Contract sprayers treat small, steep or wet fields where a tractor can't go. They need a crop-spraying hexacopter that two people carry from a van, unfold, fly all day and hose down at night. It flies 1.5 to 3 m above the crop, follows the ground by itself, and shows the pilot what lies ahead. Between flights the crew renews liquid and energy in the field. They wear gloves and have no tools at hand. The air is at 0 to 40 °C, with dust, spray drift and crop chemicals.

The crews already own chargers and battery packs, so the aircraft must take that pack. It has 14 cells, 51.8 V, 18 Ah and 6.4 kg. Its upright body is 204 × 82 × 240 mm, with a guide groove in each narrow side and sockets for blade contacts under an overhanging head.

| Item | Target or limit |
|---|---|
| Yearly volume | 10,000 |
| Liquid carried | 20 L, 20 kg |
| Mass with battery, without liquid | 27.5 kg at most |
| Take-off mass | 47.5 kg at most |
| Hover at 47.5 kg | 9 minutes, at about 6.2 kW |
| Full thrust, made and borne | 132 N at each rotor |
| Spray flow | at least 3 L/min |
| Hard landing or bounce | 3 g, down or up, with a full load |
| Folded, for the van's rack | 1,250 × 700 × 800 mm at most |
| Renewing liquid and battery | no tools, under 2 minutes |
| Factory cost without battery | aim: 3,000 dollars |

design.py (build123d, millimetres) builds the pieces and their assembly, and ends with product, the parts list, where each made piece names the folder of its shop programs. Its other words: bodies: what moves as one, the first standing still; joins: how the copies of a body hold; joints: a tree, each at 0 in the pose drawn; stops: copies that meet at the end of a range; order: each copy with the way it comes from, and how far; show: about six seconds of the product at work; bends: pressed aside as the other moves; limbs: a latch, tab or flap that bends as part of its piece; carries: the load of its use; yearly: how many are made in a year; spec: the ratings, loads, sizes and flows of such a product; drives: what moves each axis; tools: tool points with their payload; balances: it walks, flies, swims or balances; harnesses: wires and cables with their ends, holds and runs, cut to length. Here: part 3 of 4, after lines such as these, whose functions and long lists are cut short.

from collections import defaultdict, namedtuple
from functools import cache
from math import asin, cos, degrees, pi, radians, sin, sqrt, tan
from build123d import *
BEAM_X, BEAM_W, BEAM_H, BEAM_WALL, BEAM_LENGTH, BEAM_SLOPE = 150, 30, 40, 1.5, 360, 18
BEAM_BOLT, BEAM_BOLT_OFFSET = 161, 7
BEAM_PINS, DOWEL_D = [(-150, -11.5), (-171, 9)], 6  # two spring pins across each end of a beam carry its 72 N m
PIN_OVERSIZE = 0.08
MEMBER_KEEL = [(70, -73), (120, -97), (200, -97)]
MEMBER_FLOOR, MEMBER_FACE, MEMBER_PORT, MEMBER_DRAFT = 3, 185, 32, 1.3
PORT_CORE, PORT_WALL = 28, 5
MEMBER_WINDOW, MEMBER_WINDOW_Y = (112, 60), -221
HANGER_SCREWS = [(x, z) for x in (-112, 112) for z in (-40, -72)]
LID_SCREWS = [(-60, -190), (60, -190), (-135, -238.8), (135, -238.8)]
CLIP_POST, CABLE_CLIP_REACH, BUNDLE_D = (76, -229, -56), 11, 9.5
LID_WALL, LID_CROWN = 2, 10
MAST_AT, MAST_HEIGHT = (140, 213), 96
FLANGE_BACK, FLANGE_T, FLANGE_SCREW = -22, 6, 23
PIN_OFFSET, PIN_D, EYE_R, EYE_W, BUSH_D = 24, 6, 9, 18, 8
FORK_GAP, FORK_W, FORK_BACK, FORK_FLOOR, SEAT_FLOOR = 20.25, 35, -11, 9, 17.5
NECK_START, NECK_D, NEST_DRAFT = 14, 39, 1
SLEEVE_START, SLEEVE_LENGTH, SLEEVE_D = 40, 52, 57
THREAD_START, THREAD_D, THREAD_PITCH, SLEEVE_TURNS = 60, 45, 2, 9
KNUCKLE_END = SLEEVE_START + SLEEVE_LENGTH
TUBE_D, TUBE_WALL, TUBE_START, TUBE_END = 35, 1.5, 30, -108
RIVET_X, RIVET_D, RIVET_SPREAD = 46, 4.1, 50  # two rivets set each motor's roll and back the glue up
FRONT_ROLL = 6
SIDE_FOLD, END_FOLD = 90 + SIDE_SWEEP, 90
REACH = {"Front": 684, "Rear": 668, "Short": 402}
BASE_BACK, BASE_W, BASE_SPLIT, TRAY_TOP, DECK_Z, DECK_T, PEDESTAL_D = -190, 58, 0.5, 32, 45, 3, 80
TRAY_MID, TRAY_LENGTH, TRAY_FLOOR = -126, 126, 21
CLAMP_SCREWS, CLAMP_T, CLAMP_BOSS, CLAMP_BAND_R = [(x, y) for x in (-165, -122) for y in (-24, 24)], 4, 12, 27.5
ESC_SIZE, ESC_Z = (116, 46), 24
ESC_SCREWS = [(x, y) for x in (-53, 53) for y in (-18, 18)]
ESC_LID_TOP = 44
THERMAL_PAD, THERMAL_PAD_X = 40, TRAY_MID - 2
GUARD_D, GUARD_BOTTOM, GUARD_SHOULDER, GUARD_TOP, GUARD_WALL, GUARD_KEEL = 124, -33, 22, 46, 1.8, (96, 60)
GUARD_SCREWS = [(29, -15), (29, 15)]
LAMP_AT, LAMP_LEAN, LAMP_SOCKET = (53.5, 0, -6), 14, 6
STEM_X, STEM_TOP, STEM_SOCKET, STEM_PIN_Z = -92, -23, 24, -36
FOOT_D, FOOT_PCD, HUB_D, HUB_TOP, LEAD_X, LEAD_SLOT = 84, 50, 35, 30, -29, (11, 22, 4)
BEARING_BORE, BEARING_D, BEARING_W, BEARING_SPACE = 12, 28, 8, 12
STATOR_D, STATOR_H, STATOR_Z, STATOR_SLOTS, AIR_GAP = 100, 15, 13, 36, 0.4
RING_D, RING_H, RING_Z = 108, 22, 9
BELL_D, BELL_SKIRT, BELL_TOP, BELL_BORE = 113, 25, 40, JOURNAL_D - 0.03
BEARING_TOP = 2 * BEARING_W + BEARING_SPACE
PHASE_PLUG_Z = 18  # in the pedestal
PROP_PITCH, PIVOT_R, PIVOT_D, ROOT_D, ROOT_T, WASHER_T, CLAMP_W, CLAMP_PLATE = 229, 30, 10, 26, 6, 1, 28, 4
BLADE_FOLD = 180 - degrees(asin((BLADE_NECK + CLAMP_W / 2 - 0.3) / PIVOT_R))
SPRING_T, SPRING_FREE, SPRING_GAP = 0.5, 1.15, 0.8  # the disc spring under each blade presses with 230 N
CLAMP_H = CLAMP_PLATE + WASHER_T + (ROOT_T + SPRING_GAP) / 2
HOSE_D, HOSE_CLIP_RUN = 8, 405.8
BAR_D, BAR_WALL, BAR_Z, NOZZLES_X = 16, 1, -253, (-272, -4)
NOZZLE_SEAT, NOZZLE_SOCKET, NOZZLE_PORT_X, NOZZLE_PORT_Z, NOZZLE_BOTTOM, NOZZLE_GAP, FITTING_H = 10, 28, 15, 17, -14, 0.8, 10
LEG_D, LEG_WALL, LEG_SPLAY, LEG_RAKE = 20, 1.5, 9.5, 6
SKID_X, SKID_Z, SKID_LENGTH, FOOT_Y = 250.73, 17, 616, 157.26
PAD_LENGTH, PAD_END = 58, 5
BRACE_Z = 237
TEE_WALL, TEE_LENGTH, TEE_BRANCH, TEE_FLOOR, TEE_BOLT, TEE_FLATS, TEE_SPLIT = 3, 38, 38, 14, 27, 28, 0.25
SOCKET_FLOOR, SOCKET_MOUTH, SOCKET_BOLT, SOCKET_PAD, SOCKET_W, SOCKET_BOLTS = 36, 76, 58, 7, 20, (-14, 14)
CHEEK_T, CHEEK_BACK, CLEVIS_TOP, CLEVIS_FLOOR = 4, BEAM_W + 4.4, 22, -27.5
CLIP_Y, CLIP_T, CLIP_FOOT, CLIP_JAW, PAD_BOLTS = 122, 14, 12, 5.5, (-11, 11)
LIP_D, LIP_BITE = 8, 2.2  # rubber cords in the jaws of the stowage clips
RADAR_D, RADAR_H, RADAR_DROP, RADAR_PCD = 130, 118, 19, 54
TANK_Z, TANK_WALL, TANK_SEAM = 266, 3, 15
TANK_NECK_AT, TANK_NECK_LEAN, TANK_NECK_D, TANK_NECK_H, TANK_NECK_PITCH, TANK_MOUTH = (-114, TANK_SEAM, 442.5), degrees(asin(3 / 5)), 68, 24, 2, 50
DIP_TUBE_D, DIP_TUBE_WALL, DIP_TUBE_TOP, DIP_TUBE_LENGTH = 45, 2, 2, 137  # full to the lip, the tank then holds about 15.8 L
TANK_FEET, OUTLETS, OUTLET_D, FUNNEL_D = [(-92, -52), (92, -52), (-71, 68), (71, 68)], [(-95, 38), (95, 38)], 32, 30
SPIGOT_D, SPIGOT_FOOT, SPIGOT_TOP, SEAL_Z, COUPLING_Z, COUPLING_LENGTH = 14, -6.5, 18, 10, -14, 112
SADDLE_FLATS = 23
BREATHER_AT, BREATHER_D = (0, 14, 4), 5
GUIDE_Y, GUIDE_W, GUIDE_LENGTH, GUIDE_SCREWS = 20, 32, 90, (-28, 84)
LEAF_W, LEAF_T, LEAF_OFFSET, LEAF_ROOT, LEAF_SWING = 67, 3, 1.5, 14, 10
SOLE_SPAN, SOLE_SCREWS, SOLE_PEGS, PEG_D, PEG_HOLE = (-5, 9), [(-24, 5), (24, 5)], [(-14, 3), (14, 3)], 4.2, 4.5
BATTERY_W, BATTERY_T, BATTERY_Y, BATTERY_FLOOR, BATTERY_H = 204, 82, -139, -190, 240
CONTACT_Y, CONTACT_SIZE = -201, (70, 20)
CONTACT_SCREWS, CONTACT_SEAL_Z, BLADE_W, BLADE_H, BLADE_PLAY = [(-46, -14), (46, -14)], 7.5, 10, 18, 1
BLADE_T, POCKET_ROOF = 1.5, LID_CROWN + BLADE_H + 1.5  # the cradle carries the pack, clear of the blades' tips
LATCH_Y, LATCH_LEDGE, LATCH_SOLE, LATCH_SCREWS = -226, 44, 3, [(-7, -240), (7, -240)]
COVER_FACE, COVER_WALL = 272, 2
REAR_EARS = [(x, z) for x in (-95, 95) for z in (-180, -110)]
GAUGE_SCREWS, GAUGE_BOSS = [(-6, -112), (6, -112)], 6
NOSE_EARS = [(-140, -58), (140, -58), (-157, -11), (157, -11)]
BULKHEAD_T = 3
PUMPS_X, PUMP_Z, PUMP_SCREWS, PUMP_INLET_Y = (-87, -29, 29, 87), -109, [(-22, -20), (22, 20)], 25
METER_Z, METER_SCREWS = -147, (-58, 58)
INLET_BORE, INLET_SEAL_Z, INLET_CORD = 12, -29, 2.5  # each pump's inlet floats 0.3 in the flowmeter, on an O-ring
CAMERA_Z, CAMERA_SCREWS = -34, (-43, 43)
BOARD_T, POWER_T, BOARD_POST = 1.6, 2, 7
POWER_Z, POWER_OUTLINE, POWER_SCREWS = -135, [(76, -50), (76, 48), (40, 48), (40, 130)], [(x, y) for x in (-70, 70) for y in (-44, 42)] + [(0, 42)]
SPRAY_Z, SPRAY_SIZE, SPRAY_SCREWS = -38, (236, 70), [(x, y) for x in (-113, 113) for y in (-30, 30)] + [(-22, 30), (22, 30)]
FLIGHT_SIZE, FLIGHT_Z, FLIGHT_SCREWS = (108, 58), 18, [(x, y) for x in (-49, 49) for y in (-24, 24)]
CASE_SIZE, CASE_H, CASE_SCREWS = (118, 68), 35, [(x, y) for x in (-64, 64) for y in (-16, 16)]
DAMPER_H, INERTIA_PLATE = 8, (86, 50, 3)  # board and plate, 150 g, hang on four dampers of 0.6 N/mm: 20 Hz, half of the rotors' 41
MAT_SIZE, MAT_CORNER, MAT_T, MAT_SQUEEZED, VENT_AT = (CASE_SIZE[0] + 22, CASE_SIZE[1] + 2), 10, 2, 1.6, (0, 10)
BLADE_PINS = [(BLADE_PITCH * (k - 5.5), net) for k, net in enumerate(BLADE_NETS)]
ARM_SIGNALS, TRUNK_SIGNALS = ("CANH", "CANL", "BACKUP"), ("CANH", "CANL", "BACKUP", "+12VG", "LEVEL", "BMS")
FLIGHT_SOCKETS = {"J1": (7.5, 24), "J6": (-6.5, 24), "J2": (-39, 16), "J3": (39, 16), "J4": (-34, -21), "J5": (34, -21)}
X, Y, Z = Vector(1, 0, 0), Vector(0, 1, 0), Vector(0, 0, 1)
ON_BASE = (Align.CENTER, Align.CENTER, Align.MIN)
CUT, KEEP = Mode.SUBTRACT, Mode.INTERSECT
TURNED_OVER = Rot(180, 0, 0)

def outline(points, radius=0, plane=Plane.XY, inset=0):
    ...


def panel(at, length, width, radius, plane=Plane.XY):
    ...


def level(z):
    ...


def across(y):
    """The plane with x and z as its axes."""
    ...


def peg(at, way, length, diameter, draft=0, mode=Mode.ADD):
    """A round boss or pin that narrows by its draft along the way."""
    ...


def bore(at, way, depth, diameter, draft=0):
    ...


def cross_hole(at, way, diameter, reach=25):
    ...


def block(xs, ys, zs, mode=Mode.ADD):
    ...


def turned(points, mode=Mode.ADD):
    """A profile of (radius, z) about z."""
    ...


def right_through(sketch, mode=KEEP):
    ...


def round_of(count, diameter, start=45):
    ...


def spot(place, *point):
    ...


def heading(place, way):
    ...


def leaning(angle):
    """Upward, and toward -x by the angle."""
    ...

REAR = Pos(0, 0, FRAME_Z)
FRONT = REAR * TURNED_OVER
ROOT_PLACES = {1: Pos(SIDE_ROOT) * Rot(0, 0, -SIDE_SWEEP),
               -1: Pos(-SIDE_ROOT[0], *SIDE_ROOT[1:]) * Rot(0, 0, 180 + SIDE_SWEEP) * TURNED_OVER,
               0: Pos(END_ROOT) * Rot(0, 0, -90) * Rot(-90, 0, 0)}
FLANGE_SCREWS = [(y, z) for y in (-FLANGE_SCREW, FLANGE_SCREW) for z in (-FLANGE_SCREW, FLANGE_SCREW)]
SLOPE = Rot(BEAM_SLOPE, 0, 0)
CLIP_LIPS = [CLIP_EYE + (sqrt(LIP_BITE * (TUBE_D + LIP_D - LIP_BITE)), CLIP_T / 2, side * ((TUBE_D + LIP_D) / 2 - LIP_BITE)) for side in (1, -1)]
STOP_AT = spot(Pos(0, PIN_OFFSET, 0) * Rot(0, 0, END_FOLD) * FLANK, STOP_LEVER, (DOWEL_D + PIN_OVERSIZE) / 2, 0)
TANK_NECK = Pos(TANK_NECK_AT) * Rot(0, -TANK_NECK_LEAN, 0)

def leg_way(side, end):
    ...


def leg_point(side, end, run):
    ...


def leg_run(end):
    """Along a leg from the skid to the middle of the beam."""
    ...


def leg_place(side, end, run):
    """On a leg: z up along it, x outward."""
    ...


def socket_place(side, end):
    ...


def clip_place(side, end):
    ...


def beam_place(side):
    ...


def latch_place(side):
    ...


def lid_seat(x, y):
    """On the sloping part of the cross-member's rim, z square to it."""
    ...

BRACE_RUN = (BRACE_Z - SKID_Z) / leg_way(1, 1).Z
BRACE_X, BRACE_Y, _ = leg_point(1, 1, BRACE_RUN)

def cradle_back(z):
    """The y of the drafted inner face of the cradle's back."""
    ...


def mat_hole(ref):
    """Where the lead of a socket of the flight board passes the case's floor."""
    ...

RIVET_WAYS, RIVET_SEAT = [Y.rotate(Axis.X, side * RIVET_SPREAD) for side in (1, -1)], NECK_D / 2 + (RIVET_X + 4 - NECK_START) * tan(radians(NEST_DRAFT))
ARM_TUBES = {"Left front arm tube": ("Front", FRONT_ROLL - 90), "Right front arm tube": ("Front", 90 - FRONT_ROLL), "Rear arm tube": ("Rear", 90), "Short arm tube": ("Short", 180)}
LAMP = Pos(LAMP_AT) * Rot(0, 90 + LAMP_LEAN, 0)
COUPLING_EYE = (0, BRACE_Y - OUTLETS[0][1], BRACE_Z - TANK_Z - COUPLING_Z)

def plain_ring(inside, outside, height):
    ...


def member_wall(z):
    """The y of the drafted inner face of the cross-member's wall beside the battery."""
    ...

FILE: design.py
def make_battery_contacts():
    """In frame sizes: a row of blades, with a barrier between the poles, in a block that straddles the power board and is screwed to the cross-member by its ears."""
    edge, face, (ear_x, ear_z) = POWER_Z + POWER_OUTLINE[-1][1], -MEMBER_FACE - BOARD_POST, CONTACT_SCREWS[1]
    (length, width), foot = CONTACT_SIZE, edge - 16
    ear = [(CONTACT_Y - width / 2, ear_z - 5), *((member_wall(z), z) for z in (ear_z - 5, ear_z + 5)), (CONTACT_Y - width / 2, ear_z + 5)]
    with BuildPart() as contacts:
        extrude(panel((0, CONTACT_Y), length, width, 6, level(foot)), LID_CROWN + 2 - foot, dir=Z)
        block((-length, length), (-250, -150), (CONTACT_SEAL_Z - 1.3, CONTACT_SEAL_Z + 1.3), CUT)
        extrude(panel((0, CONTACT_Y), length - 2, width - 2, 5, level(CONTACT_SEAL_Z)), 1.3, both=True)
        extrude(outline(ear, plane=Plane.YZ), ear_x + 5, both=True)
        block((5 - ear_x, ear_x - 5), (face - POWER_T, face + 6), (foot, edge), CUT)
        for x, z in CONTACT_SCREWS:
            bore((x, -MEMBER_FACE, z), -Y, 12, 4)
        for x, net in BLADE_PINS:
            with Locations((x, CONTACT_Y, LID_CROWN)):
                Box(BLADE_T if net else 3, BLADE_W, BLADE_H - 2, align=ON_BASE)
        extrude(contacts.faces().group_by(Axis.Z)[-1], 2, dir=Z, taper=15)
    return contacts.part


def make_contact_seal():
    """An O-ring round the contact block, in the collar of the rear lid."""
    with BuildPart() as seal:
        path = panel((0, 0), *CONTACT_SIZE, 6).wire()
        with BuildSketch(Plane(path @ 0, z_dir=path % 0)):
            Circle(1)
        sweep(path=path)
    return seal.part


def make_level_gauge():
    """Hangs under the cradle and senses the last litres through the tank's wall."""
    with BuildPart() as gauge:
        extrude(panel((0, -21), 20, 52, 8, across(20)), 10, dir=-Y)
        block((-10, 10), (-6, 20), (-6.5, 0))
        for x, _ in GAUGE_SCREWS:
            cross_hole((x, 0, 0), Z, 3.2, 8)
            bore((x, 0, -2.5), -Z, 4, 6.2)
    return gauge.part


def make_pump():
    """Along y: the motor behind the flange, the head before it, the inlet below and the outlet ahead."""
    with BuildPart() as pump:
        peg((0, 0, 0), -Y, 62, 40)
        extrude(panel((0, 0), 54, 50, 5, across(0)), 3, dir=Y)
        extrude(panel((0, 0), 40, 42, 12, across(3)), 37, dir=Y)
        for start, length, diameter in ((0, -INLET_SEAL_Z - 1.7, INLET_BORE - 0.6), (0, 32, INLET_BORE - 1.6 * INLET_CORD), (INLET_SEAL_Z - 1.7, 2, INLET_BORE - 0.6)):
            peg((0, PUMP_INLET_Y, start), -Z, length, diameter)
        peg((0, 40, 0), Y, 10, 12)
        bore((0, -56, 0), Y, 74, 6.05)
        bore((0, -50.5, 0), Y, 65, 25)
        bore((0, PUMP_INLET_Y, 3), -Z, 36, 5.2)
        bore((0, PUMP_INLET_Y, 0), Y, 25, 5)
        for x, z in PUMP_SCREWS:
            cross_hole((x, 0, z), Y, 3.2, 4)
    return pump.part


def make_pump_rotor():
    with BuildPart() as rotor:
        peg((0, -56, 0), Y, 74, 6)
        peg((0, -50, 0), Y, 40, 24)
        peg((1.5, 6, 0), Y, 8, 18)
    return rotor.part


def make_flowmeter():
    """Two inlets below, a divider, and four metered outlets that take the pumps' inlets."""
    with BuildPart() as meter:
        extrude(panel((PUMP_INLET_Y, 0), 28, 28, 6, Plane.YZ), 112, both=True)
        for x in PUMPS_X:
            bore((x, PUMP_INLET_Y, 14), -Z, 10, INLET_BORE)
            bore((x, PUMP_INLET_Y, 14), -Z, 2.5, INLET_BORE + 2, 25)
            bore((x, PUMP_INLET_Y, -8.5), Z, 22, 5)
        for x, _ in OUTLETS:
            peg((x, PUMP_INLET_Y, 0), -Z, 24, 16)
            bore((x, PUMP_INLET_Y, -8.5), -Z, 16, 5)
        cross_hole((0, PUMP_INLET_Y, -8.5), X, 6, 100)
        for x in METER_SCREWS:
            peg((x, 0, 0), Y, 14, 14)
            bore((x, 3, 0), Y, 40, 8)
            bore((x, 0, 0), Y, 3, 3.2)
    return meter.part


def make_tank_neck():
    r, pilot = TANK_NECK_D / 2, TANK_MOUTH / 2
    with BuildPart() as neck:
        turned([(pilot - 2.5, -4), (pilot, -4), (pilot, 0), (r + 5, 0), (r + 5, 3), (r, 3), (r, TANK_NECK_H - 4), (r - 1.5, TANK_NECK_H - 3), (r - 1.5, TANK_NECK_H),
                (r - 5, TANK_NECK_H), (r - 5, 5), (pilot - 2.5, 2)])
    return neck.part


def make_dip_tube():
    """Once the liquid covers its mouth, the air above is shut in and the fill stops"""
    with BuildPart() as tube:
        peg((0, 0, 0), Z, DIP_TUBE_LENGTH, DIP_TUBE_D)
        bore((0, 0, 0), Z, DIP_TUBE_LENGTH, DIP_TUBE_D - 2 * DIP_TUBE_WALL)
    return tube.part


def make_tank_outlet():
    """Its funnel finds the spigot from 9 mm off."""
    with BuildPart() as outlet:
        turned([(0, 36), (10, 36), (OUTLET_D / 2, 8), (OUTLET_D / 2, 0), (20, 0), (20, -2.5), (0, -2.5)])
        turned([(0, -2.5), (FUNNEL_D / 2, -2.5), (SPIGOT_D / 2 + 0.2, SEAL_Z - 2.5), (SPIGOT_D / 2 + 0.2, SPIGOT_TOP + 8), (0, SPIGOT_TOP + 8)], CUT)
        bore((0, 0, SEAL_Z - 1), Z, 2, SPIGOT_D + 2.4)
        cross_hole((0, 0, SPIGOT_TOP + 4), X, 6)
    return outlet.part


def make_bleed_valve():
    """A hose tee with a drip stop and an air bleed; it sits under the nut of the stem's cross bolt, z along that bolt."""
    with BuildPart() as valve:
        block((-6, 6), (-6, 22), (0, 2))
        peg((0, 10, 7), Y, 22, 12)
        peg((-16, 16, 7), X, 32, 10)
        peg((0, 16, 7), Z, 13, 9)
        bore((0, 13, 7), Y, 19, 5)
        cross_hole((0, 16, 7), X, 4)
        cross_hole((0, 0, 0), Z, 4.2, 3)
    return valve.part


def make_nozzle_cap():
    with BuildPart() as cap:
        turned([(2.5, 9), (5, 9), (5, 0), (12, 0), (12, -9), (10, -12), (6, -12), (6, -4), (2.5, -4)])
        with PolarLocations(13, 2, 90), Locations((0, 0, -5)):
            Box(6, 3, 8)
    return cap.part


def make_fan_tip():
    with BuildPart() as tip:
        turned([(2.5, -4), (6, -4), (6, -12), (7, -12), (7, -17), (4, -21), (0.4, -21), (0.4, -18), (2.5, -15)])
        right_through(outline([(0, -19), (1, -22), (-1, -22)], plane=Plane.YZ), CUT)
    return tip.part


def make_camera():
    """The pilot's camera between two lamps, facing +y."""
    with BuildPart() as camera:
        extrude(panel((0, 0), 98, 28, 8, across(0)), 2.5, dir=Y)
        extrude(panel((0, 0), 76, 26, 8, across(2.5)), 6, dir=Y, taper=12)
        for x, size, proud in ((0, 16, 4), (-25, 15, 1.5), (25, 15, 1.5)):
            peg((x, 8.5, 0), Y, proud, size, 15)
        peg((20, 0, 0), -Y, 4, 10)
        for x in CAMERA_SCREWS:
            cross_hole((x, 0, 0), Y, 3.2, 4)
    return camera.part


CABLE_EYE, HOSE_EYE = (0, -CABLE_CLIP_REACH, BUNDLE_D / 2 + 1), (-LEG_D / 2 - HOSE_D / 2 - 2, 0, 0)


def make_cable_clip():
    """A P-clip, its loop along x."""
    with BuildPart() as clip:
        block((-4.5, 4.5), (-CABLE_CLIP_REACH, 4.5), (0, 2))
        peg(Vector(CABLE_EYE) - X * 4.5, X, 9, BUNDLE_D + 2.4)
        cross_hole(CABLE_EYE, X, BUNDLE_D)
        cross_hole((0, 0, 0), Z, 3.2)
    return clip.part


def make_hose_clip():
    """A C-spring for a leg, as sprung open by it, with an eye for a hose."""
    with BuildPart() as clip:
        Cylinder(LEG_D / 2 + 1.5, 8)
        peg(Vector(HOSE_EYE) - Y * 4, Y, 8, HOSE_D + 3)
        cross_hole(HOSE_EYE, Y, HOSE_D)
        Hole(LEG_D / 2 - 0.04)
        block((0, LEG_D), (-7, 7), (-4, 4), CUT)
    return clip.part


def union_fitting(thread, length, flats):
    with BuildPart() as fitting:
        with BuildSketch():
            RegularPolygon(flats / 2, 6, major_radius=False)
        extrude(amount=FITTING_H)
        peg((0, 0, 0), -Z, length, thread)
        Hole(0.3 * thread)
    return fitting.part


def make_hose_fitting():
    return union_fitting(10, 12, 15)


def make_nozzle_fitting():
    return union_fitting(5, 6.5, 9)


def make_breather_valve():
    with BuildPart() as valve:
        turned([(1.5, 1), (4.5, 1), (4.5, 0), (BREATHER_D / 2 + 0.2, 0), (BREATHER_D / 2 + 0.2, -2.5), (3.1, -2.5), (1.5, -9), (0, -9), (0, -8), (1.5, -4)])
    return valve.part


def make_clip_lip():
    with BuildPart() as lip:
        Cylinder(LIP_D / 2, CLIP_T, align=ON_BASE)
    return lip.part


def make_tube_grommet():
    return plain_ring(BUNDLE_D, TUBE_D - 2 * TUBE_WALL + 1, 6)


def make_port_grommet():
    return plain_ring(BUNDLE_D, MEMBER_PORT + 1, PORT_WALL)


def make_lead_grommet():
    """Lines the slot that the motor's leads pass."""
    with BuildPart() as grommet:
        for grown, bottom, top, mode in ((0.15, -DECK_T, 2.5, Mode.ADD), (1, 2.5, 3.5, Mode.ADD), (-0.7, -DECK_T, 3.5, CUT)):
            extrude(panel((0, 0), LEAD_SLOT[0] + 2 * grown, LEAD_SLOT[1] + 2 * grown, LEAD_SLOT[2] + grown, level(bottom)), top - bottom, dir=Z, mode=mode)
    return grommet.part


def spring_pin(diameter, length):
    with BuildPart() as pin:
        Cylinder((diameter + PIN_OVERSIZE) / 2, length)
        chamfer(pin.edges().filter_by(GeomType.CIRCLE), 0.3)
        Hole(0.3 * diameter)
    return pin.part


def make_stem_pin():
    return spring_pin(3, 26)


def make_beam_pin():
    return spring_pin(DOWEL_D, 40)


def make_stop_pin():
    return spring_pin(DOWEL_D, 32)


def make_hinge_pin():
    r = PIN_D / 2 - 0.01
    with BuildPart() as pin:
        turned([(0, 4.5), (4.6, 4.5), (5, 4.1), (5, 0), (r, 0), (r, -FORK_W), (2.5, -FORK_W), (2.5, -FORK_W - 9), (2, -FORK_W - 9.5), (0, -FORK_W - 9.5)])
        with BuildSketch(level(4.5)):
            RegularPolygon(1.5, 6, major_radius=False)
        extrude(amount=-2.5, mode=CUT)
    return pin.part


HEADS = {"ISO4762": {3: (5.5, 3, 2.5), 4: (7, 4, 3), 5: (8.5, 5, 4)}, "ISO7380": {3: (5.7, 1.65, 2), 4: (7.6, 2.2, 2.5), 5: (9.5, 2.75, 3)}, "TAPPING": {2.9: (5.5, 2.4, 1.6)}}
NUTS = {"ISO10511": {4: (7, 3.2, 5), 5: (8, 4.7, 6.2), 10: (16, 8.4, 11.4)}, "ISO4035": {6: (10, 3.2, 3.2), 10: (16, 5, 5)}}


def make_fastener(name):
    standard, size = name.split()
    diameter, *length = (float(number) for number in size.lstrip("M").split("x"))
    with BuildPart() as fastener:
        if standard in NUTS:
            flats, height, overall = NUTS[standard][diameter]
            with BuildSketch():
                RegularPolygon(flats / 2, 6, major_radius=False)
            extrude(amount=height)
            Cylinder(0.45 * flats, overall, align=ON_BASE)
            Hole(diameter / 2)
        else:
            head, height, key = HEADS[standard][diameter]
            crown = (0.45 * head, 0.9 * height) if standard == "ISO4762" else (0.3 * head, 0.3 * height)
            turned([(0, -length[0]), (0.38 * diameter, -length[0]), (diameter / 2, 0.12 * diameter - length[0]), (diameter / 2, 0), (head / 2, 0), (head / 2, crown[1]), (crown[0], height), (0, height)])
            with BuildSketch(level(height)):
                RegularPolygon(key / 2, 6, major_radius=False)
            extrude(amount=-0.55 * height, mode=CUT)
    return fastener.part


def make_bearing_outer_ring():
    return plain_ring(17.7, BEARING_D, BEARING_W)


def make_bearing_inner_ring():
    return plain_ring(BEARING_BORE, 17.1, BEARING_W)


def make_blade_washer():
    return plain_ring(PIVOT_D + 0.2, 24, WASHER_T)


def make_blade_spring():
    with BuildPart() as spring:
        turned([(5.1, 0), (5.7, 0), (10, SPRING_GAP - SPRING_T), (10, SPRING_GAP), (9.4, SPRING_GAP), (5.1, SPRING_T)])
    return spring.part


def make_board_damper():
    """A waisted bobbin: no metal joins its stud to its nut."""
    with BuildPart() as damper:
        turned([(1.5, 0), (4, 0), (4, 3.5), (2.5, 5.5), (4, 7), (4, DAMPER_H), (1.5, DAMPER_H), (1.5, DAMPER_H + 4.5), (0, DAMPER_H + 4.5), (0, 4), (1.5, 4)])
    return damper.part


def make_case_vent():
    with BuildPart() as vent:
        turned([(0, 2.5), (5, 2.5), (5, 0), (2.65, 0), (2.65, -3), (2.2, -4), (1.2, -4), (1.2, 1.5), (0, 1.5)])
    return vent.part


def make_inlet_seal():
    with BuildPart() as seal:
        Torus(INLET_BORE / 2 - 0.3 * INLET_CORD, INLET_CORD / 2)
    return seal.part


def make_cap_gasket():
    return plain_ring(56, 67, 1.8)


def make_nozzle_gasket():
    return plain_ring(10, 16, 1)


def make_outlet_seal():
    with BuildPart() as seal:
        Torus(7.5, 0.75)
    return seal.part


def make_sleeve_keeper():
    return plain_ring(TUBE_D - 1, 48, 4)


def make_thermal_pad():
    with BuildPart() as pad:
        Box(THERMAL_PAD, THERMAL_PAD, ESC_Z - TRAY_FLOOR + 0.5, align=ON_BASE)
    return pad.part


# ======== Putting it together: every copy's place, its body and its step

PLACES, BODIES = defaultdict(list), defaultdict(list, frame=[])
ORDER, JOINS, JOINTS, STOPS, BENDS, DRIVES = [], [], [], [], [], []
# Screws in tapped metal, and the thin nuts, are set with thread-locker, which the joins leave out
SCREWS = {"Beam bolt": "ISO4762 M5x55", "Locknut M5": "ISO10511 M5", "Root screw": "ISO4762 M5x16", "Bracket bolt": "ISO4762 M4x50", "Locknut M4": "ISO10511 M4",
          "Tee bolt": "ISO4762 M4x35", "Screw M4x10": "ISO4762 M4x10", "Clamp screw": "ISO4762 M4x20", "Hanger screw": "ISO7380 M4x10", "Screw M3x8": "ISO7380 M3x8", "Lid screw": "ISO4762 M3x25",
          "Hinge nut": "ISO10511 M5", "Shaft nut": "ISO10511 M10", "Blade bolt": "ISO7380 M5x25", "Aerial nut": "ISO4035 M6",
          "Antenna nut": "ISO4035 M10", "Tapping screw": "TAPPING 2.9x9.5", "Coupling bolt": "ISO4762 M4x30", "Damper screw": "ISO7380 M3x5", "Case screw": "ISO7380 M3x10"}


def fit(piece, place, body="frame"):
    PLACES[piece].append(place)
    BODIES[body].append(f"{piece}-{len(PLACES[piece])}")
    return BODIES[body][-1]


def put(steps, piece, places, way, travel, body="frame"):
    """One step: a copy, or a list of copies, brought from that way."""
    names = [fit(piece, place, body) for place in (places if isinstance(places, list) else [places])]
    steps.append({"put": names, "from": way, "travel": travel} if steps else {"put": names})
    return names if isinstance(places, list) else names[0]


def put_group(steps, name, inner, way, travel):
    steps += [{"group": name, "steps": inner}, {"put": ["@" + name], "from": way, "travel": travel}]


def pour(steps, piece, place, wetted, body="frame"):
    name = fit(piece, place, body)
    steps.append({"put": [name], "in_place": "poured"})
    JOINS.extend([name, other, "glue"] for other in wetted)


def pointing(at, way):
    return Plane(Vector(at), z_dir=way).location


def screw(steps, piece, place, points, out, body="frame"):
    """Screws or nuts that bear at the points of a place, and come from the way out."""
    length = float(SCREWS[piece].partition("x")[2] or 12)
    return put(steps, piece, [place * pointing(at, out) for at in points], heading(place, out), length + 4, body)


def bolt(steps, piece, place, points, out, grip, body="frame"):
    nut = "Locknut " + SCREWS[piece].split()[1][:2]
    return screw(steps, piece, place, points, out, body) + screw(steps, nut, place, [Vector(at) - out * grip for at in points], -out, body)


def joint(name, kind, on, moves, place, axis=Z, **more):
    JOINTS.append({"name": name, "type": kind, "on": on, "moves": moves, "at": place.position, "axis": heading(place, axis), **more})


def build_frame():
    put(ORDER, "Cross-member", REAR, Z, 0)
    for side, name in ((1, "Right beam"), (-1, "Left beam")):
        put(ORDER, name, beam_place(side), Z, 90)
    put(ORDER, "Cross-member", FRONT, Z, 90)
    for number, end in enumerate((REAR, FRONT), 1):
        for side in (1, -1):
            pins = put(ORDER, "Beam pin", [end * SLOPE * pointing((side * BEAM_X, *at), X) for at in BEAM_PINS], X * side, 50)
            JOINS.extend([pin, f"Cross-member-{number}", "press"] for pin in pins)
        heads = [(side * (BEAM_X + BEAM_BOLT_OFFSET), -BEAM_BOLT, BEAM_H / 2) for side in (1, -1)]
        put(ORDER, "Beam sleeve", [end * SLOPE * pointing(at, -Z) for at in heads], heading(end * SLOPE, Z), BEAM_H + 4)
        bolt(ORDER, "Beam bolt", end * SLOPE, heads, Z, BEAM_H + 4)
        posts = [(side * CLIP_POST[0], *CLIP_POST[1:]) for side in (-1, 1)]
        put(ORDER, "Cable clip", [end * Pos(post) for post in posts], heading(end, Z), 60)
        screw(ORDER, "Screw M3x8", end, [(x, y, z + 2) for x, y, z in posts], Z)
    for side in (1, -1):
        put(ORDER, "Tank guide", REAR * Pos(side * BEAM_X, 0, 0), Z, 30)
        screw(ORDER, "Tapping screw", beam_place(side), [(0, run, BEAM_H / 2 + 3) for run in GUIDE_SCREWS], Z)
        put(ORDER, "Tank latch", latch_place(side), X * side, 15)
        screw(ORDER, "Tapping screw", latch_place(side), [(LEAF_T, y, z) for y, z in SOLE_SCREWS], X)


def bolt_clip(place):
    put(ORDER, "Bracket sleeve", [place * pointing((-BEAM_W, 0, z), X) for z in PAD_BOLTS], heading(place, -X), BEAM_W)
    bolt(ORDER, "Bracket bolt", place, [(CLIP_FOOT, 0, z) for z in PAD_BOLTS], X, CLIP_FOOT + BEAM_W)


def bolt_socket(place):
    heads = [(-CHEEK_BACK, 0, z) for z in SOCKET_BOLTS]
    put(ORDER, "Socket sleeve", [place * pointing(at, X) for at in heads], heading(place, -X), CHEEK_BACK)
    bolt(ORDER, "Bracket bolt", place, heads, -X, CHEEK_BACK + SOCKET_PAD)


def tee_shells(steps, pieces, place, body="frame"):
    for piece, half in zip(pieces, (place, place * Rot(0, 0, 180))):
        put(steps, piece, half, heading(half, Y), 20, body)


def tee_bolts(steps, place, lean, which, body="frame"):
    bolt(steps, "Tee bolt", place, [leaning(lean) * run + Y * TEE_FLATS / 2 for run in which], Y, TEE_FLATS, body)


def build_landing_gear():
    feet = {}
    for end, word in ((1, "Front"), (-1, "Rear")):
        steps, way = [], leg_way(1, 1)
        put(steps, "Brace", Rot(0, 0, 90 - 90 * end) * Plane((TEE_FLOOR - BRACE_X, BRACE_Y, BRACE_Z), x_dir=(0, -way.Y, -way.Z), z_dir=X).location, X, 0)
        for x, y in OUTLETS if end > 0 else ():
            elbow = Pos(x, y, TANK_Z + COUPLING_Z)
            put(steps, "Tank coupling", elbow, Z, 25)
            bolt(steps, "Coupling bolt", elbow, [Vector(COUPLING_EYE) + Y * SADDLE_FLATS / 2], Y, SADDLE_FLATS)
            put(steps, "Hose fitting", elbow * pointing(Y * COUPLING_LENGTH, Y), Y, 15)
        for side in (1, -1):
            up = leg_way(side, end)
            knee = Plane(leg_point(side, end, BRACE_RUN), x_dir=-up, z_dir=heading(leg_place(side, end, 0), -X)).location
            feet[side, end] = Plane(leg_point(side, end, 0), x_dir=Y * end, z_dir=(up.X, 0, up.Z)).location
            tee_shells(steps, ("Right brace shell", "Left brace shell"), knee)
            leg = put(steps, f"{word} leg", leg_place(side, end, TEE_FLOOR), up, 261)
            JOINS.append([put(steps, "Hose clip", leg_place(side, end, HOSE_CLIP_RUN), up, 170), leg, "clamp"])
            tee_shells(steps, ("Right skid shell", "Left skid shell"), feet[side, end])
            JOINS.append([put(steps, f"{word} leg socket", socket_place(side, end), up, 50), leg, "glue"])
            tee_bolts(steps, knee, LEG_SPLAY, (0, TEE_BOLT))
            tee_bolts(steps, feet[side, end], LEG_RAKE, (TEE_BOLT,))
            tee_bolts(steps, leg_place(side, end, leg_run(end) - SOCKET_BOLT), 0, (0,))
        put_group(ORDER, f"{word.lower()} legs", steps, heading(socket_place(1, end), -Z), 80)
        for side in (1, -1):
            bolt_socket(socket_place(side, end))
    for side in (1, -1):
        skid = put(ORDER, "Skid", Plane((side * SKID_X, -SKID_LENGTH / 2, SKID_Z), x_dir=heading(feet[side, 1], Y), z_dir=Y).location, Y, 520)
        for end in (1, -1):
            tee_bolts(ORDER, feet[side, end], LEG_RAKE, (0,))
            JOINS.append([put(ORDER, "Skid pad", pointing((side * SKID_X, end * (SKID_LENGTH / 2 + PAD_END), SKID_Z), Y * -end), Y * end, 70), skid, "press"])


def build_radar():
    steps, bracket = [], Pos(0, 0, BRACE_Z)
    radar = bracket * Pos(0, 0, -RADAR_DROP)
    put(steps, "Radar bracket", bracket, Z, 0)
    unit = [fit("Radar drum", radar), fit("Radar antenna", radar, "radar antenna")]
    steps.append({"put": unit, "from": -Z, "travel": 30})
    screw(steps, "Screw M4x10", radar, [(x, y, 2.5) for x, y in round_of(4, RADAR_PCD)], Z)
    put_group(ORDER, "radar", steps, -Z, 30)
    bolt(ORDER, "Tee bolt", bracket, [(0, y, BAR_D / 2) for y in (-BRACE_Y, BRACE_Y)], Z, BAR_D / 2 + RADAR_DROP)
    joint("radar", "hinge", "frame", "radar antenna", radar)
    DRIVES.append({"joint": "radar", "by": unit, "rated": 0.02, "peak": 0.06, "speed": 5400})


# Each arm: its name, end of the frame, side, tube, the motor's roll about the arm, the propeller's hand and where its blades point.
# Hand 1 turns anticlockwise from above; three turn each way, and left mirrors right.
# The front pair's hands go with their rolls: each one's leaning thrust yaws the aircraft the same way as its drag does.
Arm = namedtuple("Arm", "name end side kind roll hand blades")
ARMS = [Arm("nose", 1, 0, "Short", 0, 1, 80), Arm("tail", -1, 0, "Short", 0, -1, -40),
        Arm("rear left", -1, -1, "Rear", 0, 1, 40), Arm("rear right", -1, 1, "Rear", 0, -1, -53),
        Arm("front left", 1, -1, "Front", -FRONT_ROLL, -1, -12), Arm("front right", 1, 1, "Front", FRONT_ROLL, 1, 92)]


def hinge_place(arm):
    place = (FRONT if arm.end > 0 else REAR) * ROOT_PLACES[arm.side]
    return place * TURNED_OVER if arm.name == "nose" else place


def upright(arm):
    """At the fold: x along the arm, z up."""
    return Plane(hinge_place(arm).position, x_dir=heading(hinge_place(arm), X), z_dir=Z).location


def base_place(arm):
    return upright(arm) * Pos(REACH[arm.kind], 0, 0) * Rot(arm.roll, 0, 0)


def rotor_turn(arm):
    """From the arm to the line of the blades, between -90 and 90 degrees."""
    return (arm.blades - X.get_signed_angle(heading(upright(arm), X), Z) + 90) % 180 - 90


def fold_side(arm):
    """1 if the arm folds toward the y of its motor base."""
    return -arm.side * arm.end


def tube_name(arm):
    return f"{'Right' if arm.side > 0 else 'Left'} front arm tube" if arm.kind == "Front" else f"{arm.kind} arm tube"


def build_motor(steps, arm, fixed, spinning):
    deck = base_place(arm) * Pos(0, 0, DECK_Z)
    bell_place, up, motor, rotor = deck * Rot(0, 0, rotor_turn(arm)), heading(deck, Z), [], []
    foot = put(motor, "Motor foot", deck, up, 0, fixed)
    grommet, rings = put(motor, "Lead grommet", deck * Pos(LEAD_X, 0, 0), up, 15, fixed), []
    for z in (BEARING_TOP - BEARING_W, 0):
        rings.append([fit("Bearing outer ring", deck * Pos(0, 0, z), fixed), fit("Bearing inner ring", deck * Pos(0, 0, z), spinning)])
        motor.append({"put": rings[-1], "from": -up, "travel": 40})
        if z:
            put(motor, "Bearing spacer", deck * Pos(0, 0, BEARING_W), -up, 30, fixed)
            put(motor, "Shaft spacer", deck * Pos(0, 0, BEARING_W), -up, 30, spinning)
    stator = put(motor, "Stator", deck * Pos(0, 0, STATOR_Z), up, 30, fixed)
    bell = put(rotor, "Motor bell", bell_place, up, 0, spinning)
    magnets = put(rotor, "Magnet ring", bell_place * Pos(0, 0, RING_Z), -up, 20, spinning)
    shaft = put(rotor, "Motor shaft", bell_place, up, 60, spinning)
    put_group(motor, f"{arm.name} bell", rotor, up, 60)
    screw(motor, "Shaft nut", bell_place, [(0, 0, 0)], -Z, spinning)
    put_group(steps, f"{arm.name} motor", motor, up, 30)
    screw(steps, "Screw M4x10", deck, [(x, y, -DECK_T) for x, y in round_of(4, FOOT_PCD)], -Z, fixed)
    JOINS.extend([[grommet, foot, "press"], [stator, foot, "glue"], [magnets, bell, "glue"], [shaft, bell, "press"]])
    JOINS.extend([ring, seat, "press"] for pair in rings for ring, seat in zip(pair, (foot, shaft)))
    joint(spinning, "hinge", fixed, spinning, deck)
    DRIVES.append({"joint": spinning, "by": [stator, magnets], "rated": 5, "peak": 6, "speed": 19200})
    return bell_place * Pos(0, 0, BELL_TOP)


def build_propeller(arm, hub, spinning):
    up, roots = heading(hub, Z), [hub * Rot(0, 0, turn) * Pos(PIVOT_R, 0, CLAMP_H + SPRING_GAP / 2) for turn in (0, 180)]
    clamp = put(ORDER, "Blade clamp", hub, up, 15, spinning)
    put(ORDER, "Blade spring", [hub * Pos(x, 0, CLAMP_PLATE) for x in (PIVOT_R, -PIVOT_R)], up, 15, spinning)
    washers = put(ORDER, "Blade washer", [root * Pos(0, 0, -ROOT_T / 2 - WASHER_T) for root in roots], up, 15, spinning)
    for root, letter, washer in zip(roots, "AB", washers):
        name = f"{arm.name} blade {letter}"
        wing = put(ORDER, "CCW blade" if arm.hand > 0 else "CW blade", root, up, 25, name)
        joint(name, "hinge", spinning, name, root, range=[-BLADE_FOLD, BLADE_FOLD], holds_by=[washer, wing])
        STOPS.extend({"joint": name, "at": limit, "between": [wing, clamp]} for limit in (-BLADE_FOLD, BLADE_FOLD))
    put(ORDER, "Blade washer", [root * Pos(0, 0, ROOT_T / 2) for root in roots], up, 15, spinning)
    put(ORDER, "Blade clamp", hub * Pos(0, 0, 2 * CLAMP_H) * TURNED_OVER, up, 15, spinning)
    screw(ORDER, "Blade bolt", hub, [(x, 0, 2 * CLAMP_H) for x in (-PIVOT_R, PIVOT_R)], Z, spinning)


def valve_place(arm):
    out = Y * fold_side(arm)
    return base_place(arm) * Plane(Vector(STEM_X, 0, BAR_Z + TEE_BOLT) + out * TEE_FLATS / 2, x_dir=Z.cross(out), z_dir=out).location


def nozzle_places(arm):
    return [base_place(arm) * Pos(x, 0, BAR_Z) * Rot(0, 0, turn) for x, turn in zip(NOZZLES_X, (0, 180))]


def build_spray_bar(steps, arm, clamp, body):
    base = base_place(arm)
    down, cross = heading(base, -Z), base * Pos(STEM_X, 0, BAR_Z)
    stem = put(steps, "Spray stem", cross * Pos(0, 0, TEE_FLOOR), down, 35, body)
    pin = put(steps, "Stem pin", base * pointing((STEM_X, 0, STEM_PIN_Z), Y), heading(base, Y), 35, body)
    tee_shells(steps, 2 * ["Spray tee shell"], cross, body)
    bar = put(steps, "Spray bar", base * Pos(NOZZLES_X[0] + NOZZLE_SEAT, 0, BAR_Z) * Rot(0, 90, 0), heading(base, -X), 120, body)
    tee_bolts(steps, cross, 0, (0,), body)
    put(steps, "Bleed valve", valve_place(arm), heading(valve_place(arm), Z), 20, body)
    bolt(steps, "Tee bolt", valve_place(arm), [(0, 0, -TEE_FLATS)], -Z, TEE_FLATS + 2, body)
    JOINS.extend([[stem, clamp, "glue"], [pin, clamp, "press"]])
    for place in nozzle_places(arm):
        JOINS.append([put(steps, "Nozzle body", place, heading(place, -X), 30, body), bar, "glue"])
        put(steps, "Nozzle fitting", place * pointing((NOZZLE_PORT_X, 0, NOZZLE_PORT_Z), X), heading(place, X), 10, body)
        put(steps, "Nozzle gasket", place * Pos(0, 0, NOZZLE_BOTTOM - NOZZLE_GAP - 0.1), down, 10, body)
        steps.append({"put": [fit(piece, place * Pos(0, 0, NOZZLE_BOTTOM - NOZZLE_GAP), body) for piece in ("Nozzle cap", "Fan tip")], "from": down, "travel": 20})


def stowed(arm):
    """What is set before the arm folds: the blades lie along the arm, and the sleeve is screwed back."""
    splay = 2 * fold_side(arm)
    return {f"{arm.name} rotor": 90 + splay - rotor_turn(arm), f"{arm.name} blade A": 92, f"{arm.name} blade B": -92, f"{arm.name} sleeve": 360 * SLEEVE_TURNS}

def build_arm(arm):
    hinge, base, body, steps = hinge_place(arm), base_place(arm), f"{arm.name} arm", []
    out, up, pin = heading(hinge, X), heading(base, Z), hinge * Pos(0, PIN_OFFSET, 0)
    pin = pin * TURNED_OVER if heading(pin, Z).Z < -0.5 else pin
    root = put(ORDER, "Side arm root" if arm.side else "End arm root", hinge, out, 20)
    screw(ORDER, "Root screw", hinge, [(FLANGE_BACK + FLANGE_T, y, z) for y, z in FLANGE_SCREWS], X)

    knuckle = put(steps, "Knuckle", hinge, out, 0, body)
    if not arm.side:
        JOINS.append([put(steps, "Plain bush", pin * Pos(0, 0, -EYE_W / 2), heading(pin, Z), EYE_W + 2, body), knuckle, "press"])
    for way in (Z, -Z):
        liner = put(steps, "Hinge bush" if arm.side else "Friction washer", pin * pointing(way * EYE_W / 2, way), heading(pin, way), 15, body)
        JOINS.append([liner, knuckle, "press" if arm.side else "glue"])
    JOINS.append([put(steps, "Mouth grommet", hinge * pointing((NECK_START, 0, 0), X), -out, 25, body), knuckle, "press"])
    tube = put(steps, tube_name(arm), hinge * Plane.YZ.offset(TUBE_START).location * Rot(0, 0, -ARM_TUBES[tube_name(arm)][1]), out, 75, body)
    for way in RIVET_WAYS:
        JOINS.append([put(steps, "Arm rivet", hinge * pointing(X * RIVET_X + way * RIVET_SEAT, way), heading(hinge, way), 12, body), tube, "stake"])
    sleeve = put(steps, "Lock sleeve", hinge * pointing((SLEEVE_START, 0, 0), X), out, REACH[arm.kind], f"{arm.name} sleeve")
    keeper = put(steps, "Sleeve keeper", hinge * pointing((KNUCKLE_END + SLEEVE_TURNS * THREAD_PITCH, 0, 0), X), out, REACH[arm.kind], body)
    JOINS.append([put(steps, "Tube grommet", base * pointing((TUBE_END - 4, 0, 0), -X), out, 20, body), tube, "press"])
    tray = put(steps, "Motor base", base, up, 30, body)
    hub = build_motor(steps, arm, body, f"{arm.name} rotor")
    JOINS.append([put(steps, "Thermal pad", base * Pos(THERMAL_PAD_X, 0, TRAY_FLOOR), up, 20, body), tray, "glue"])
    board = put(steps, "Controller board", base * Pos(TRAY_MID, 0, ESC_Z), up, 20, body)
    pour(steps, "Controller potting", base, (board, tray), body)
    put(steps, "Controller lid", base * Pos(TRAY_MID, 0, 0), up, 20, body)
    screw(steps, "Lid screw", base, [(TRAY_MID + x, y, ESC_LID_TOP) for x, y in ESC_SCREWS], Z, body)
    clamp = put(steps, "Stem clamp" if arm.side else "Tube clamp", base, -up, 30, body)
    screw(steps, "Clamp screw", base, [(x, y, -BASE_SPLIT - CLAMP_BOSS) for x, y in CLAMP_SCREWS], -Z, body)
    bowl = []
    guard = put(bowl, "Motor guard", base, up, 0, body)
    JOINS.append([put(bowl, "Position lamp", base * LAMP, heading(base * LAMP, Z), 15, body), guard, "glue"])
    if arm.kind == "Front":
        put(bowl, "Aerial", base * Pos(0, 0, GUARD_BOTTOM), -up, 15, body)
        screw(bowl, "Aerial nut", base, [(0, 0, GUARD_BOTTOM + GUARD_WALL)], Z, body)
    put_group(steps, f"{arm.name} guard", bowl, -up, 90)
    screw(steps, "Screw M3x8", base, [(x, y, BASE_SPLIT - 2) for x, y in GUARD_SCREWS], -Z, body)
    if arm.side:
        build_spray_bar(steps, arm, clamp, body)
    put_group(ORDER, body, steps, out, 60)
    put(ORDER, "Hinge pin", pin * Pos(0, 0, FORK_W / 2), heading(pin, Z), 50)
    screw(ORDER, "Hinge nut", pin, [(0, 0, -FORK_W / 2)], -Z)
    JOINS.extend([[tube, knuckle, "glue"], [keeper, tube, "press"], [clamp, tube, "clamp"]])
    grommet = put(ORDER, "Port grommet", hinge * pointing((FLANGE_BACK, 0, 0), -X), -out, 10)
    JOINS.append([grommet, "Cross-member-2" if arm.end > 0 else "Cross-member-1", "press"])

    first, limit = stowed(arm), SIDE_FOLD if arm.side else END_FOLD
    if arm.side:
        clip = clip_place(arm.side, -arm.end)
        rest = [tube, put(ORDER, "Stowage clip", clip, X * arm.side, 20)]
        bolt_clip(clip)
        for lip in put(ORDER, "Clip lip", [clip * pointing(at, -Y) for at in CLIP_LIPS], heading(clip, Y), CLIP_T + 2):
            JOINS.append([lip, rest[1], "press"])
            BENDS.append([lip, tube])
    else:
        rest = [knuckle, put(ORDER, "Stop pin", hinge * Pos(STOP_AT), heading(hinge, Z), 40)]
        JOINS.append([rest[1], root, "press"])
    if arm.kind == "Front":
        behind = next(other for other in ARMS if other.side == arm.side and other.end < 0)
        first = {**stowed(ARMS[1]), **stowed(behind), f"{behind.name} fold": SIDE_FOLD, **first}
    joint(f"{arm.name} fold", "hinge", "frame", body, hinge * Pos(0, PIN_OFFSET, 0), range=[0, limit], after=first, holds_by=[sleeve if arm.side else liner, root])
    joint(f"{arm.name} sleeve", "screw", body, f"{arm.name} sleeve", hinge * Pos(THREAD_START, 0, 0), X, pitch=THREAD_PITCH, range=[0, 360 * SLEEVE_TURNS])
    STOPS.extend([{"joint": f"{arm.name} fold", "at": 0, "between": [knuckle, root]}, {"joint": f"{arm.name} fold", "at": limit, "between": rest},
                  {"joint": f"{arm.name} sleeve", "at": 0, "between": [sleeve, root]}, {"joint": f"{arm.name} sleeve", "at": 360 * SLEEVE_TURNS, "between": [sleeve, keeper]}])
    return hub


POWER_BOARD = REAR * Pos(0, -MEMBER_FACE - BOARD_POST, POWER_Z) * Rot(90, 0, 0)
SPRAY_BOARD = REAR * Pos(0, MEMBER_FACE + BOARD_POST, SPRAY_Z) * Rot(0, 0, 180) * Rot(90, 0, 0)
CASE_FLOOR = REAR * Pos(0, -MEMBER_WINDOW_Y, -MEMBER_KEEL[0][1])
FLIGHT_CASE = CASE_FLOOR * Pos(0, 0, MAT_SQUEEZED)
FLIGHT_BOARD = FLIGHT_CASE * Pos(0, 0, FLIGHT_Z) * TURNED_OVER
PUMPS = [REAR * Pos(x, MEMBER_FACE, PUMP_Z) for x in PUMPS_X]
METER = REAR * Pos(0, MEMBER_FACE, METER_Z)
GAUGE = REAR * Pos(0, GAUGE_SCREWS[0][1], BATTERY_FLOOR - 3 - GAUGE_BOSS)
CAMERA = REAR * Pos(0, COVER_FACE, CAMERA_Z)
MASTS = [REAR * Pos(side * MAST_AT[0], MAST_AT[1], -MEMBER_KEEL[1][1]) for side in (1, -1)]
TANK = Pos(0, 0, TANK_Z)
TANK_LATCHES = {"right tank latch": latch_place(1), "left tank latch": latch_place(-1)}


def build_electrics():
    put(ORDER, "Battery cradle", REAR, Y, 30)
    screw(ORDER, "Hanger screw", REAR, [(x, cradle_back(z), z) for x, z in HANGER_SCREWS], Y)
    put(ORDER, "Level gauge", GAUGE, -Z, 15)
    screw(ORDER, "Tapping screw", GAUGE, [(x, 0, -2.5) for x, _ in GAUGE_SCREWS], -Z)
    steps = []
    board = put(steps, "Power board", POWER_BOARD, Z, 0)
    JOINS.append([board, put(steps, "Battery contacts", REAR, Z, 20), "solder"])
    pour(steps, "Power potting", POWER_BOARD, (board, put(steps, "Power shell", POWER_BOARD, Y, 15)))
    put(steps, "Contact seal", REAR * Pos(0, CONTACT_Y, CONTACT_SEAL_Z), Z, 25)
    ORDER.extend([{"group": "power board", "steps": steps}, {"put": ["@power board"], "path": [[0, -12, 0], [0, 0, -115]]}])
    screw(ORDER, "Tapping screw", POWER_BOARD, [(x, y, POWER_T) for x, y in POWER_SCREWS], Z)
    screw(ORDER, "Hanger screw", REAR, [(x, -MEMBER_FACE, z) for x, z in CONTACT_SCREWS], Y)

    ORDER.append({"put": [fit("Bulkhead", REAR)], "path": [[0, -12, 0], [0, 0, -100], [0, 250, 0]]})
    screw(ORDER, "Hanger screw", FRONT, [(x, BULKHEAD_T - MEMBER_FACE, z) for x, z in HANGER_SCREWS], Y)
    steps = []
    pour(steps, "Spray potting", SPRAY_BOARD, (put(steps, "Spray shell", SPRAY_BOARD, Y, 0), put(steps, "Spray board", SPRAY_BOARD, Y, 15)))
    put_group(ORDER, "spray board", steps, Y, 30)
    screw(ORDER, "Tapping screw", SPRAY_BOARD, [(x, y, BOARD_T) for x, y in SPRAY_SCREWS], Z)
    for number, place in enumerate(PUMPS, 1):
        name = f"pump {number}"
        unit = [fit("Pump", place), fit("Pump rotor", place, name)]
        ORDER.append({"put": unit, "from": Y, "travel": 75})
        screw(ORDER, "Tapping screw", place, [(x, 3, z) for x, z in PUMP_SCREWS], Y)
        put(ORDER, "Inlet seal", place * Pos(0, PUMP_INLET_Y, INLET_SEAL_Z), -Z, 8)
        joint(name, "hinge", "frame", name, place, Y)
        DRIVES.append({"joint": name, "by": unit, "rated": 0.08, "peak": 0.2, "speed": 18000})
    put(ORDER, "Flowmeter", METER, -Z, 20)
    screw(ORDER, "Tapping screw", METER, [(x, 3, 0) for x in METER_SCREWS], Y)

    for place in MASTS:
        put(ORDER, "Satellite antenna", place, Z, 20)
        screw(ORDER, "Antenna nut", place, [(0, 0, -MEMBER_FLOOR)], -Z)
    JOINS.append([put(ORDER, "Case gasket", CASE_FLOOR, Z, 10), put(ORDER, "Case vent", CASE_FLOOR * Pos(*VENT_AT, MAT_T), Z, 10), "press"])


def build_flight_module():
    steps = []
    put(steps, "Flight case", FLIGHT_CASE, Z, 0)
    put(steps, "Board damper", [FLIGHT_CASE * Pos(x, y, FLIGHT_Z) for x, y in FLIGHT_SCREWS], -Z, 35)
    weighted = []
    JOINS.append([put(weighted, "Flight board", FLIGHT_BOARD, Z, 0), put(weighted, "Inertia plate", FLIGHT_CASE * Pos(0, 0, FLIGHT_Z + INERTIA_PLATE[2] / 2), Z, 10), "glue"])
    put_group(steps, "flight board", weighted, -Z, 30)
    screw(steps, "Damper screw", FLIGHT_BOARD, [(x, y, BOARD_T) for x, y in FLIGHT_SCREWS], Z)
    put_group(ORDER, "flight module", steps, Z, 30)
    screw(ORDER, "Case screw", FLIGHT_CASE, [(x, y, 3) for x, y in CASE_SCREWS], Z)


def build_covers():
    steps = []
    put(steps, "Nose cover", REAR, Y, 0)
    put(steps, "Camera", CAMERA, Y, 15)
    screw(steps, "Tapping screw", CAMERA, [(x, 2.5, 0) for x in CAMERA_SCREWS], Y)
    ORDER.extend([{"group": "nose cover", "steps": steps}, {"put": ["@nose cover"], "path": [[0, 4, 0], [0, 0, -7], [0, 110, 0]]}])
    screw(ORDER, "Tapping screw", REAR, [(x, MEMBER_FACE + 2.5, z) for x, z in NOSE_EARS], Y)
    ORDER.append({"put": [fit("Rear cover", REAR)], "path": [[0, -1, 0], [0, 0, -3.5], [0, -110, 0]]})
    screw(ORDER, "Tapping screw", REAR, [(x, -MEMBER_FACE - BOARD_POST - 2, z) for x, z in REAR_EARS], -Y)
    put(ORDER, "Rear lid", REAR, Z, 50)
    for x, y in LID_SCREWS:
        screw(ORDER, "Screw M3x8", REAR * lid_seat(x, y), [(0, 0, LID_WALL)], Z)
    put(ORDER, "Battery latch", REAR * Pos(0, LATCH_Y, LID_CROWN), Z, 15)
    screw(ORDER, "Tapping screw", REAR, [(x, y, LID_CROWN + LATCH_SOLE) for x, y in LATCH_SCREWS], Z)


def build_tank_and_battery():
    steps, lip = [], TANK * TANK_NECK * Pos(0, 0, TANK_NECK_H)
    tank = put(steps, "Tank", TANK, Z, 0, "tank")
    JOINS.extend([outlet, tank, "weld"] for outlet in put(steps, "Tank outlet", [TANK * Pos(x, y, 0) for x, y in OUTLETS], -Z, 40, "tank"))
    put(steps, "Outlet seal", [TANK * Pos(x, y, SEAL_Z) for x, y in OUTLETS], -Z, 25, "tank")
    neck = put(steps, "Tank neck", TANK * TANK_NECK, heading(lip, Z), 15, "tank")
    dip_tube = put(steps, "Dip tube", TANK * TANK_NECK * Pos(0, 0, DIP_TUBE_TOP - DIP_TUBE_LENGTH), heading(lip, Z), 165, "tank")
    JOINS.extend([[neck, tank, "weld"], [dip_tube, neck, "weld"]])
    put_group(ORDER, "tank", steps, Z, 440)
    steps = []
    cap = put(steps, "Tank cap", lip, Z, 0, "cap")
    JOINS.append([put(steps, "Cap gasket", lip, heading(lip, -Z), 25, "cap"), cap, "press"])
    JOINS.append([put(steps, "Breather valve", lip * Pos(BREATHER_AT), heading(lip, Z), 15, "cap"), cap, "press"])
    put_group(ORDER, "cap", steps, heading(lip, Z), 30)
    pack, terminals = fit("Battery", REAR, "battery"), []
    for piece, pole in (("Battery terminal", "VBAT"), ("Battery terminal", "GND"), ("Signal terminal", "PACK")):
        row = [x for x, net in BLADE_PINS if net == pole]
        terminals.append(fit(piece, REAR * Pos(sum(row) / len(row), CONTACT_Y, POCKET_ROOF), "battery"))
    ORDER.append({"put": [pack, *terminals], "from": Z, "travel": 260})
    JOINS.extend([terminal, pack, "solder"] for terminal in terminals)
    BENDS.extend([terminal, "Battery contacts-1"] for terminal in terminals)
    joint("tank", "slide", "frame", "tank", TANK, range=[0, 440], comes_out=True, after={name: LEAF_SWING for name in TANK_LATCHES}, holds_by="hand")  # while lifted; seated, it is latched on both sides
    joint("cap", "screw", "tank", "cap", lip, pitch=TANK_NECK_PITCH, range=[0, 3600], comes_out=True)
    joint("battery", "slide", "frame", "battery", REAR * Pos(0, BATTERY_Y, BATTERY_FLOOR), range=[0, 260], comes_out=True, after={"latch": 6}, holds_by="hand")  # while lifted; seated, it is latched
    STOPS.extend([{"joint": "tank", "at": 0, "between": [tank, "Tank guide-1"]}, {"joint": "battery", "at": 0, "between": ["Battery-1", "Battery cradle-1"]}])


build_frame()
build_landing_gear()
build_radar()
build_electrics()
HUBS = [build_arm(arm) for arm in ARMS]
build_flight_module()
build_covers()
for arm, hub in zip(ARMS, HUBS):
    build_propeller(arm, hub, f"{arm.name} rotor")
build_tank_and_battery()


# ======== Wiring and hoses
# VBAT: the battery, 51.8 V (58.8 V full), 120 A in hover and 245 A at full thrust. Its own switch and fuse cut every drive.
#   Blade contacts -> power board -> three rear arms, and two 8 AWG trunks with XT90 plugs through the beams -> spray board (125 A) -> three front arms.
# The spray board has four 1 A converters. +12VF, 0.5 A: the flight board alone. +12VB: its own processor, and a second feed of the flight board.
#   +12VA, 0.66 A: camera (+12VC), flowmeter (+12VM) and level gauge (+12VG), each behind a resetting fuse. +12VR, 1 A: the radar.
# Buses: CAN, 500 kbit/s, for the motors, with a pulse line (BACKUP) beside it; AUX, a second CAN, for radar, flowmeter and pumps; USB for the camera.
# Each rotor: its controller board, by an XT60 lead behind a 50 A fuse (20 A in hover, 40 A for seconds). It measures the phase currents: no encoder, no brake.
#   The controller makes 12 V of its own for the gates and the position lamp. Its leads are soldered before it is potted; motor and lamp plug in.
# Each pump: a 2 A fuse and a speed line on the spray board, by the pump's own lead.

HARNESSES = []
CORE_COLOURS = {"CANH": "white", "CANL": "blue", "AUXH": "grey", "AUXL": "violet", "USB+": "green", "USB-": "white", "BACKUP": "yellow", "LEVEL": "green", "BMS": "brown", "GND": "black"}


def harness(name, after, ends, runs, **more):
    HARNESSES.append({"name": name, "after": after, "ends": ends, "runs": runs, **more})


def socket(board, ref, **more):
    return {"board": board, "ref": ref, **more}


def end_on(copy, by, place, at, out, **more):
    return {"on": copy, "by": by, "at": spot(place, at), "out": heading(place, out), **more}


def tie(copy, place, at, along):
    return {"tie": copy, "at": spot(place, at), "along": heading(place, along)}


def held(copy, place, at, along):
    return {"by": copy, "at": spot(place, at), "along": heading(place, along)}


def taped(copy, place, at, along):
    return {"by": "tape", "on": copy, "at": spot(place, at), "along": heading(place, along)}


def points_on(place, *points):
    return [spot(place, point) for point in points]


def cable(kind, diameter, first, last, **more):
    return {"kind": kind, "d": diameter, "from": first, "to": last, **more}


def bus_cable(first, last, nets, amps=0.05, shift=0):
    """The amps are those of its supply cores; at its last end the pins are shifted."""
    cores = [[net, str(pin), str(pin + shift), CORE_COLOURS.get(net, "red"), amps if net.startswith(("+", "GND")) else 0.05] for pin, net in enumerate(nets, 1)]
    return cable(f"{len(nets)}x0.14 twisted cable", {3: 3.5, 4: 3.9, 5: 4.2, 6: 4.5}[len(nets)], first, last, cores=cores)


def tube_of(arm):
    return f"{tube_name(arm)}-{[other for other in ARMS if tube_name(other) == tube_name(arm)].index(arm) + 1}"


def aerial_socket(ref):
    return socket("Flight board-1", ref, exit=X if FLIGHT_SOCKETS[ref][0] > 0 else -X, keyed="by the length of its lead")


def gland(ref):
    """A lead's hole in the floor of the flight case; the lead is drawn back through it as the case is shut."""
    return {**held("Case gasket-1", CASE_FLOOR, (*mat_hole(ref), MAT_T / 2), Z), "after": "Case screw-1"}


def wire_arm(number, arm):
    """Power and commands, from the board in the frame through the fold and the tube; the front arms carry an aerial's lead too."""
    frame, board = (FRONT, "Spray board-1") if arm.end > 0 else (REAR, "Power board-1")
    base, side, pinned, grommet = base_place(arm), arm.side, f"Hinge nut-{number}", f"Port grommet-{number}"
    ends = {"power": socket(board, f"J1{side + 2}", after=pinned), "bus": socket(board, f"J2{side + 2}", after=pinned),
            "controller": socket(f"Controller board-{number}", "J1", out=heading(base, -Z))}
    holds = {"fork": {"at": spot(frame, 38 * side, -243, -96 if arm.end < 0 else -14), "along": Z}, "mouth": held(f"Tube grommet-{number}", base, (TUBE_END - 7, 0, 0), X),
             "port": {**held(grommet, hinge_place(arm), (FLANGE_BACK - PORT_WALL / 2, 0, 0), X), "after": grommet}}
    fold = ["port", REACH[arm.kind] - (50 if side else 60), *points_on(hinge_place(arm), (NECK_START, 0, 0), (KNUCKLE_END, 0, 0)), "mouth"]
    runs = [["power", 67, "fork"], ["bus", 55, "fork"], {"via": fold, "cover": "braid"}, ["mouth", 45, "controller"]]
    if side:
        holds["clip"] = {**held(f"Cable clip-{number - 2}", PLACES["Cable clip"][number - 3], CABLE_EYE, X * side), "after": pinned}
        runs.append(["fork", 69 if arm.end < 0 else 57, "clip", 100, "port"])
    else:
        runs.append(["fork", 77 if arm.end < 0 else 31, "port"])
    wires = [[f"ARM{side + 2}>VBAT", "power.2", "controller.1", "AWG12 silicone red", 20], ["GND", "power.1", "controller.2", "AWG12 silicone black", 20]]
    cables = [bus_cable("bus", "controller", ARM_SIGNALS, shift=2)]
    if arm.kind == "Front":
        ref = "J5" if side > 0 else "J4"
        ends |= {"radio": aerial_socket(ref), "aerial": end_on(f"Aerial-{number - 4}", "lead", base, (0, 0, GUARD_BOTTOM + 7), Z)}
        holds["gland"] = gland(ref)
        runs += [["radio", 16.5, "gland", 44, "clip"], ["mouth", 135, *points_on(base, (-50, 12, -3), (-14, 8, -6)), "aerial"]]
        cables.append(cable("50 ohm coax", 1.37, "radio", "aerial"))
    harness(f"{arm.name} arm", f"Controller board-{number}", ends, runs, holds=holds, wires=wires, cables=cables)


def wire_motor_and_lamp(number, arm):
    base, board = base_place(arm), f"Controller board-{number}"
    pads = lambda ref: socket(board, ref, out=heading(base, -Z))
    plug = lambda out, other: {"by": "MR60 3", "at": spot(base, LEAD_X, 0, PHASE_PLUG_Z), "out": heading(base, out), "row": heading(base, -Y), "body": f"{arm.name} arm", "mates": f"{arm.name} {other}.plug"}
    phases = lambda end: [[phase, f"{end}.{pin}", f"plug.{pin}", f"AWG14 silicone {colour}", 23] for pin, (phase, colour) in enumerate(zip("UVW", ("blue", "yellow", "red")), 1)]
    harness(f"{arm.name} phases", board, {"controller": pads("J2"), "plug": plug(-Z, "motor")}, [["controller", 75, spot(base, -46, 0, -9), "plug"]], wires=phases("controller"))
    ends = {"plug": plug(Z, "phases"), "motor": end_on(f"Stator-{number}", "lead", base, (LEAD_X, 0, DECK_Z + STATOR_Z), -Z, row=heading(base, -Y), pitch=4.5)}
    harness(f"{arm.name} motor", board, ends, [["plug", 26.2, "motor"]], wires=phases("motor"))
    ends = {"controller": pads("J3"), "lamp": end_on(f"Position lamp-{number}", "M5 2", base * LAMP, (LAMP_SOCKET, 0, -4), -Z, row=heading(base, Y))}
    harness(f"{arm.name} lamp", board, ends, [["controller", 135, *points_on(base, (-70, -10, -2), (-40, -13, -2), (0, -8, -4)), "lamp"]],
            wires=[["LAMP", "controller.1", "lamp.1", "AWG26 red", 0.05], ["GND", "controller.2", "lamp.2", "AWG26 black", 0.05]])
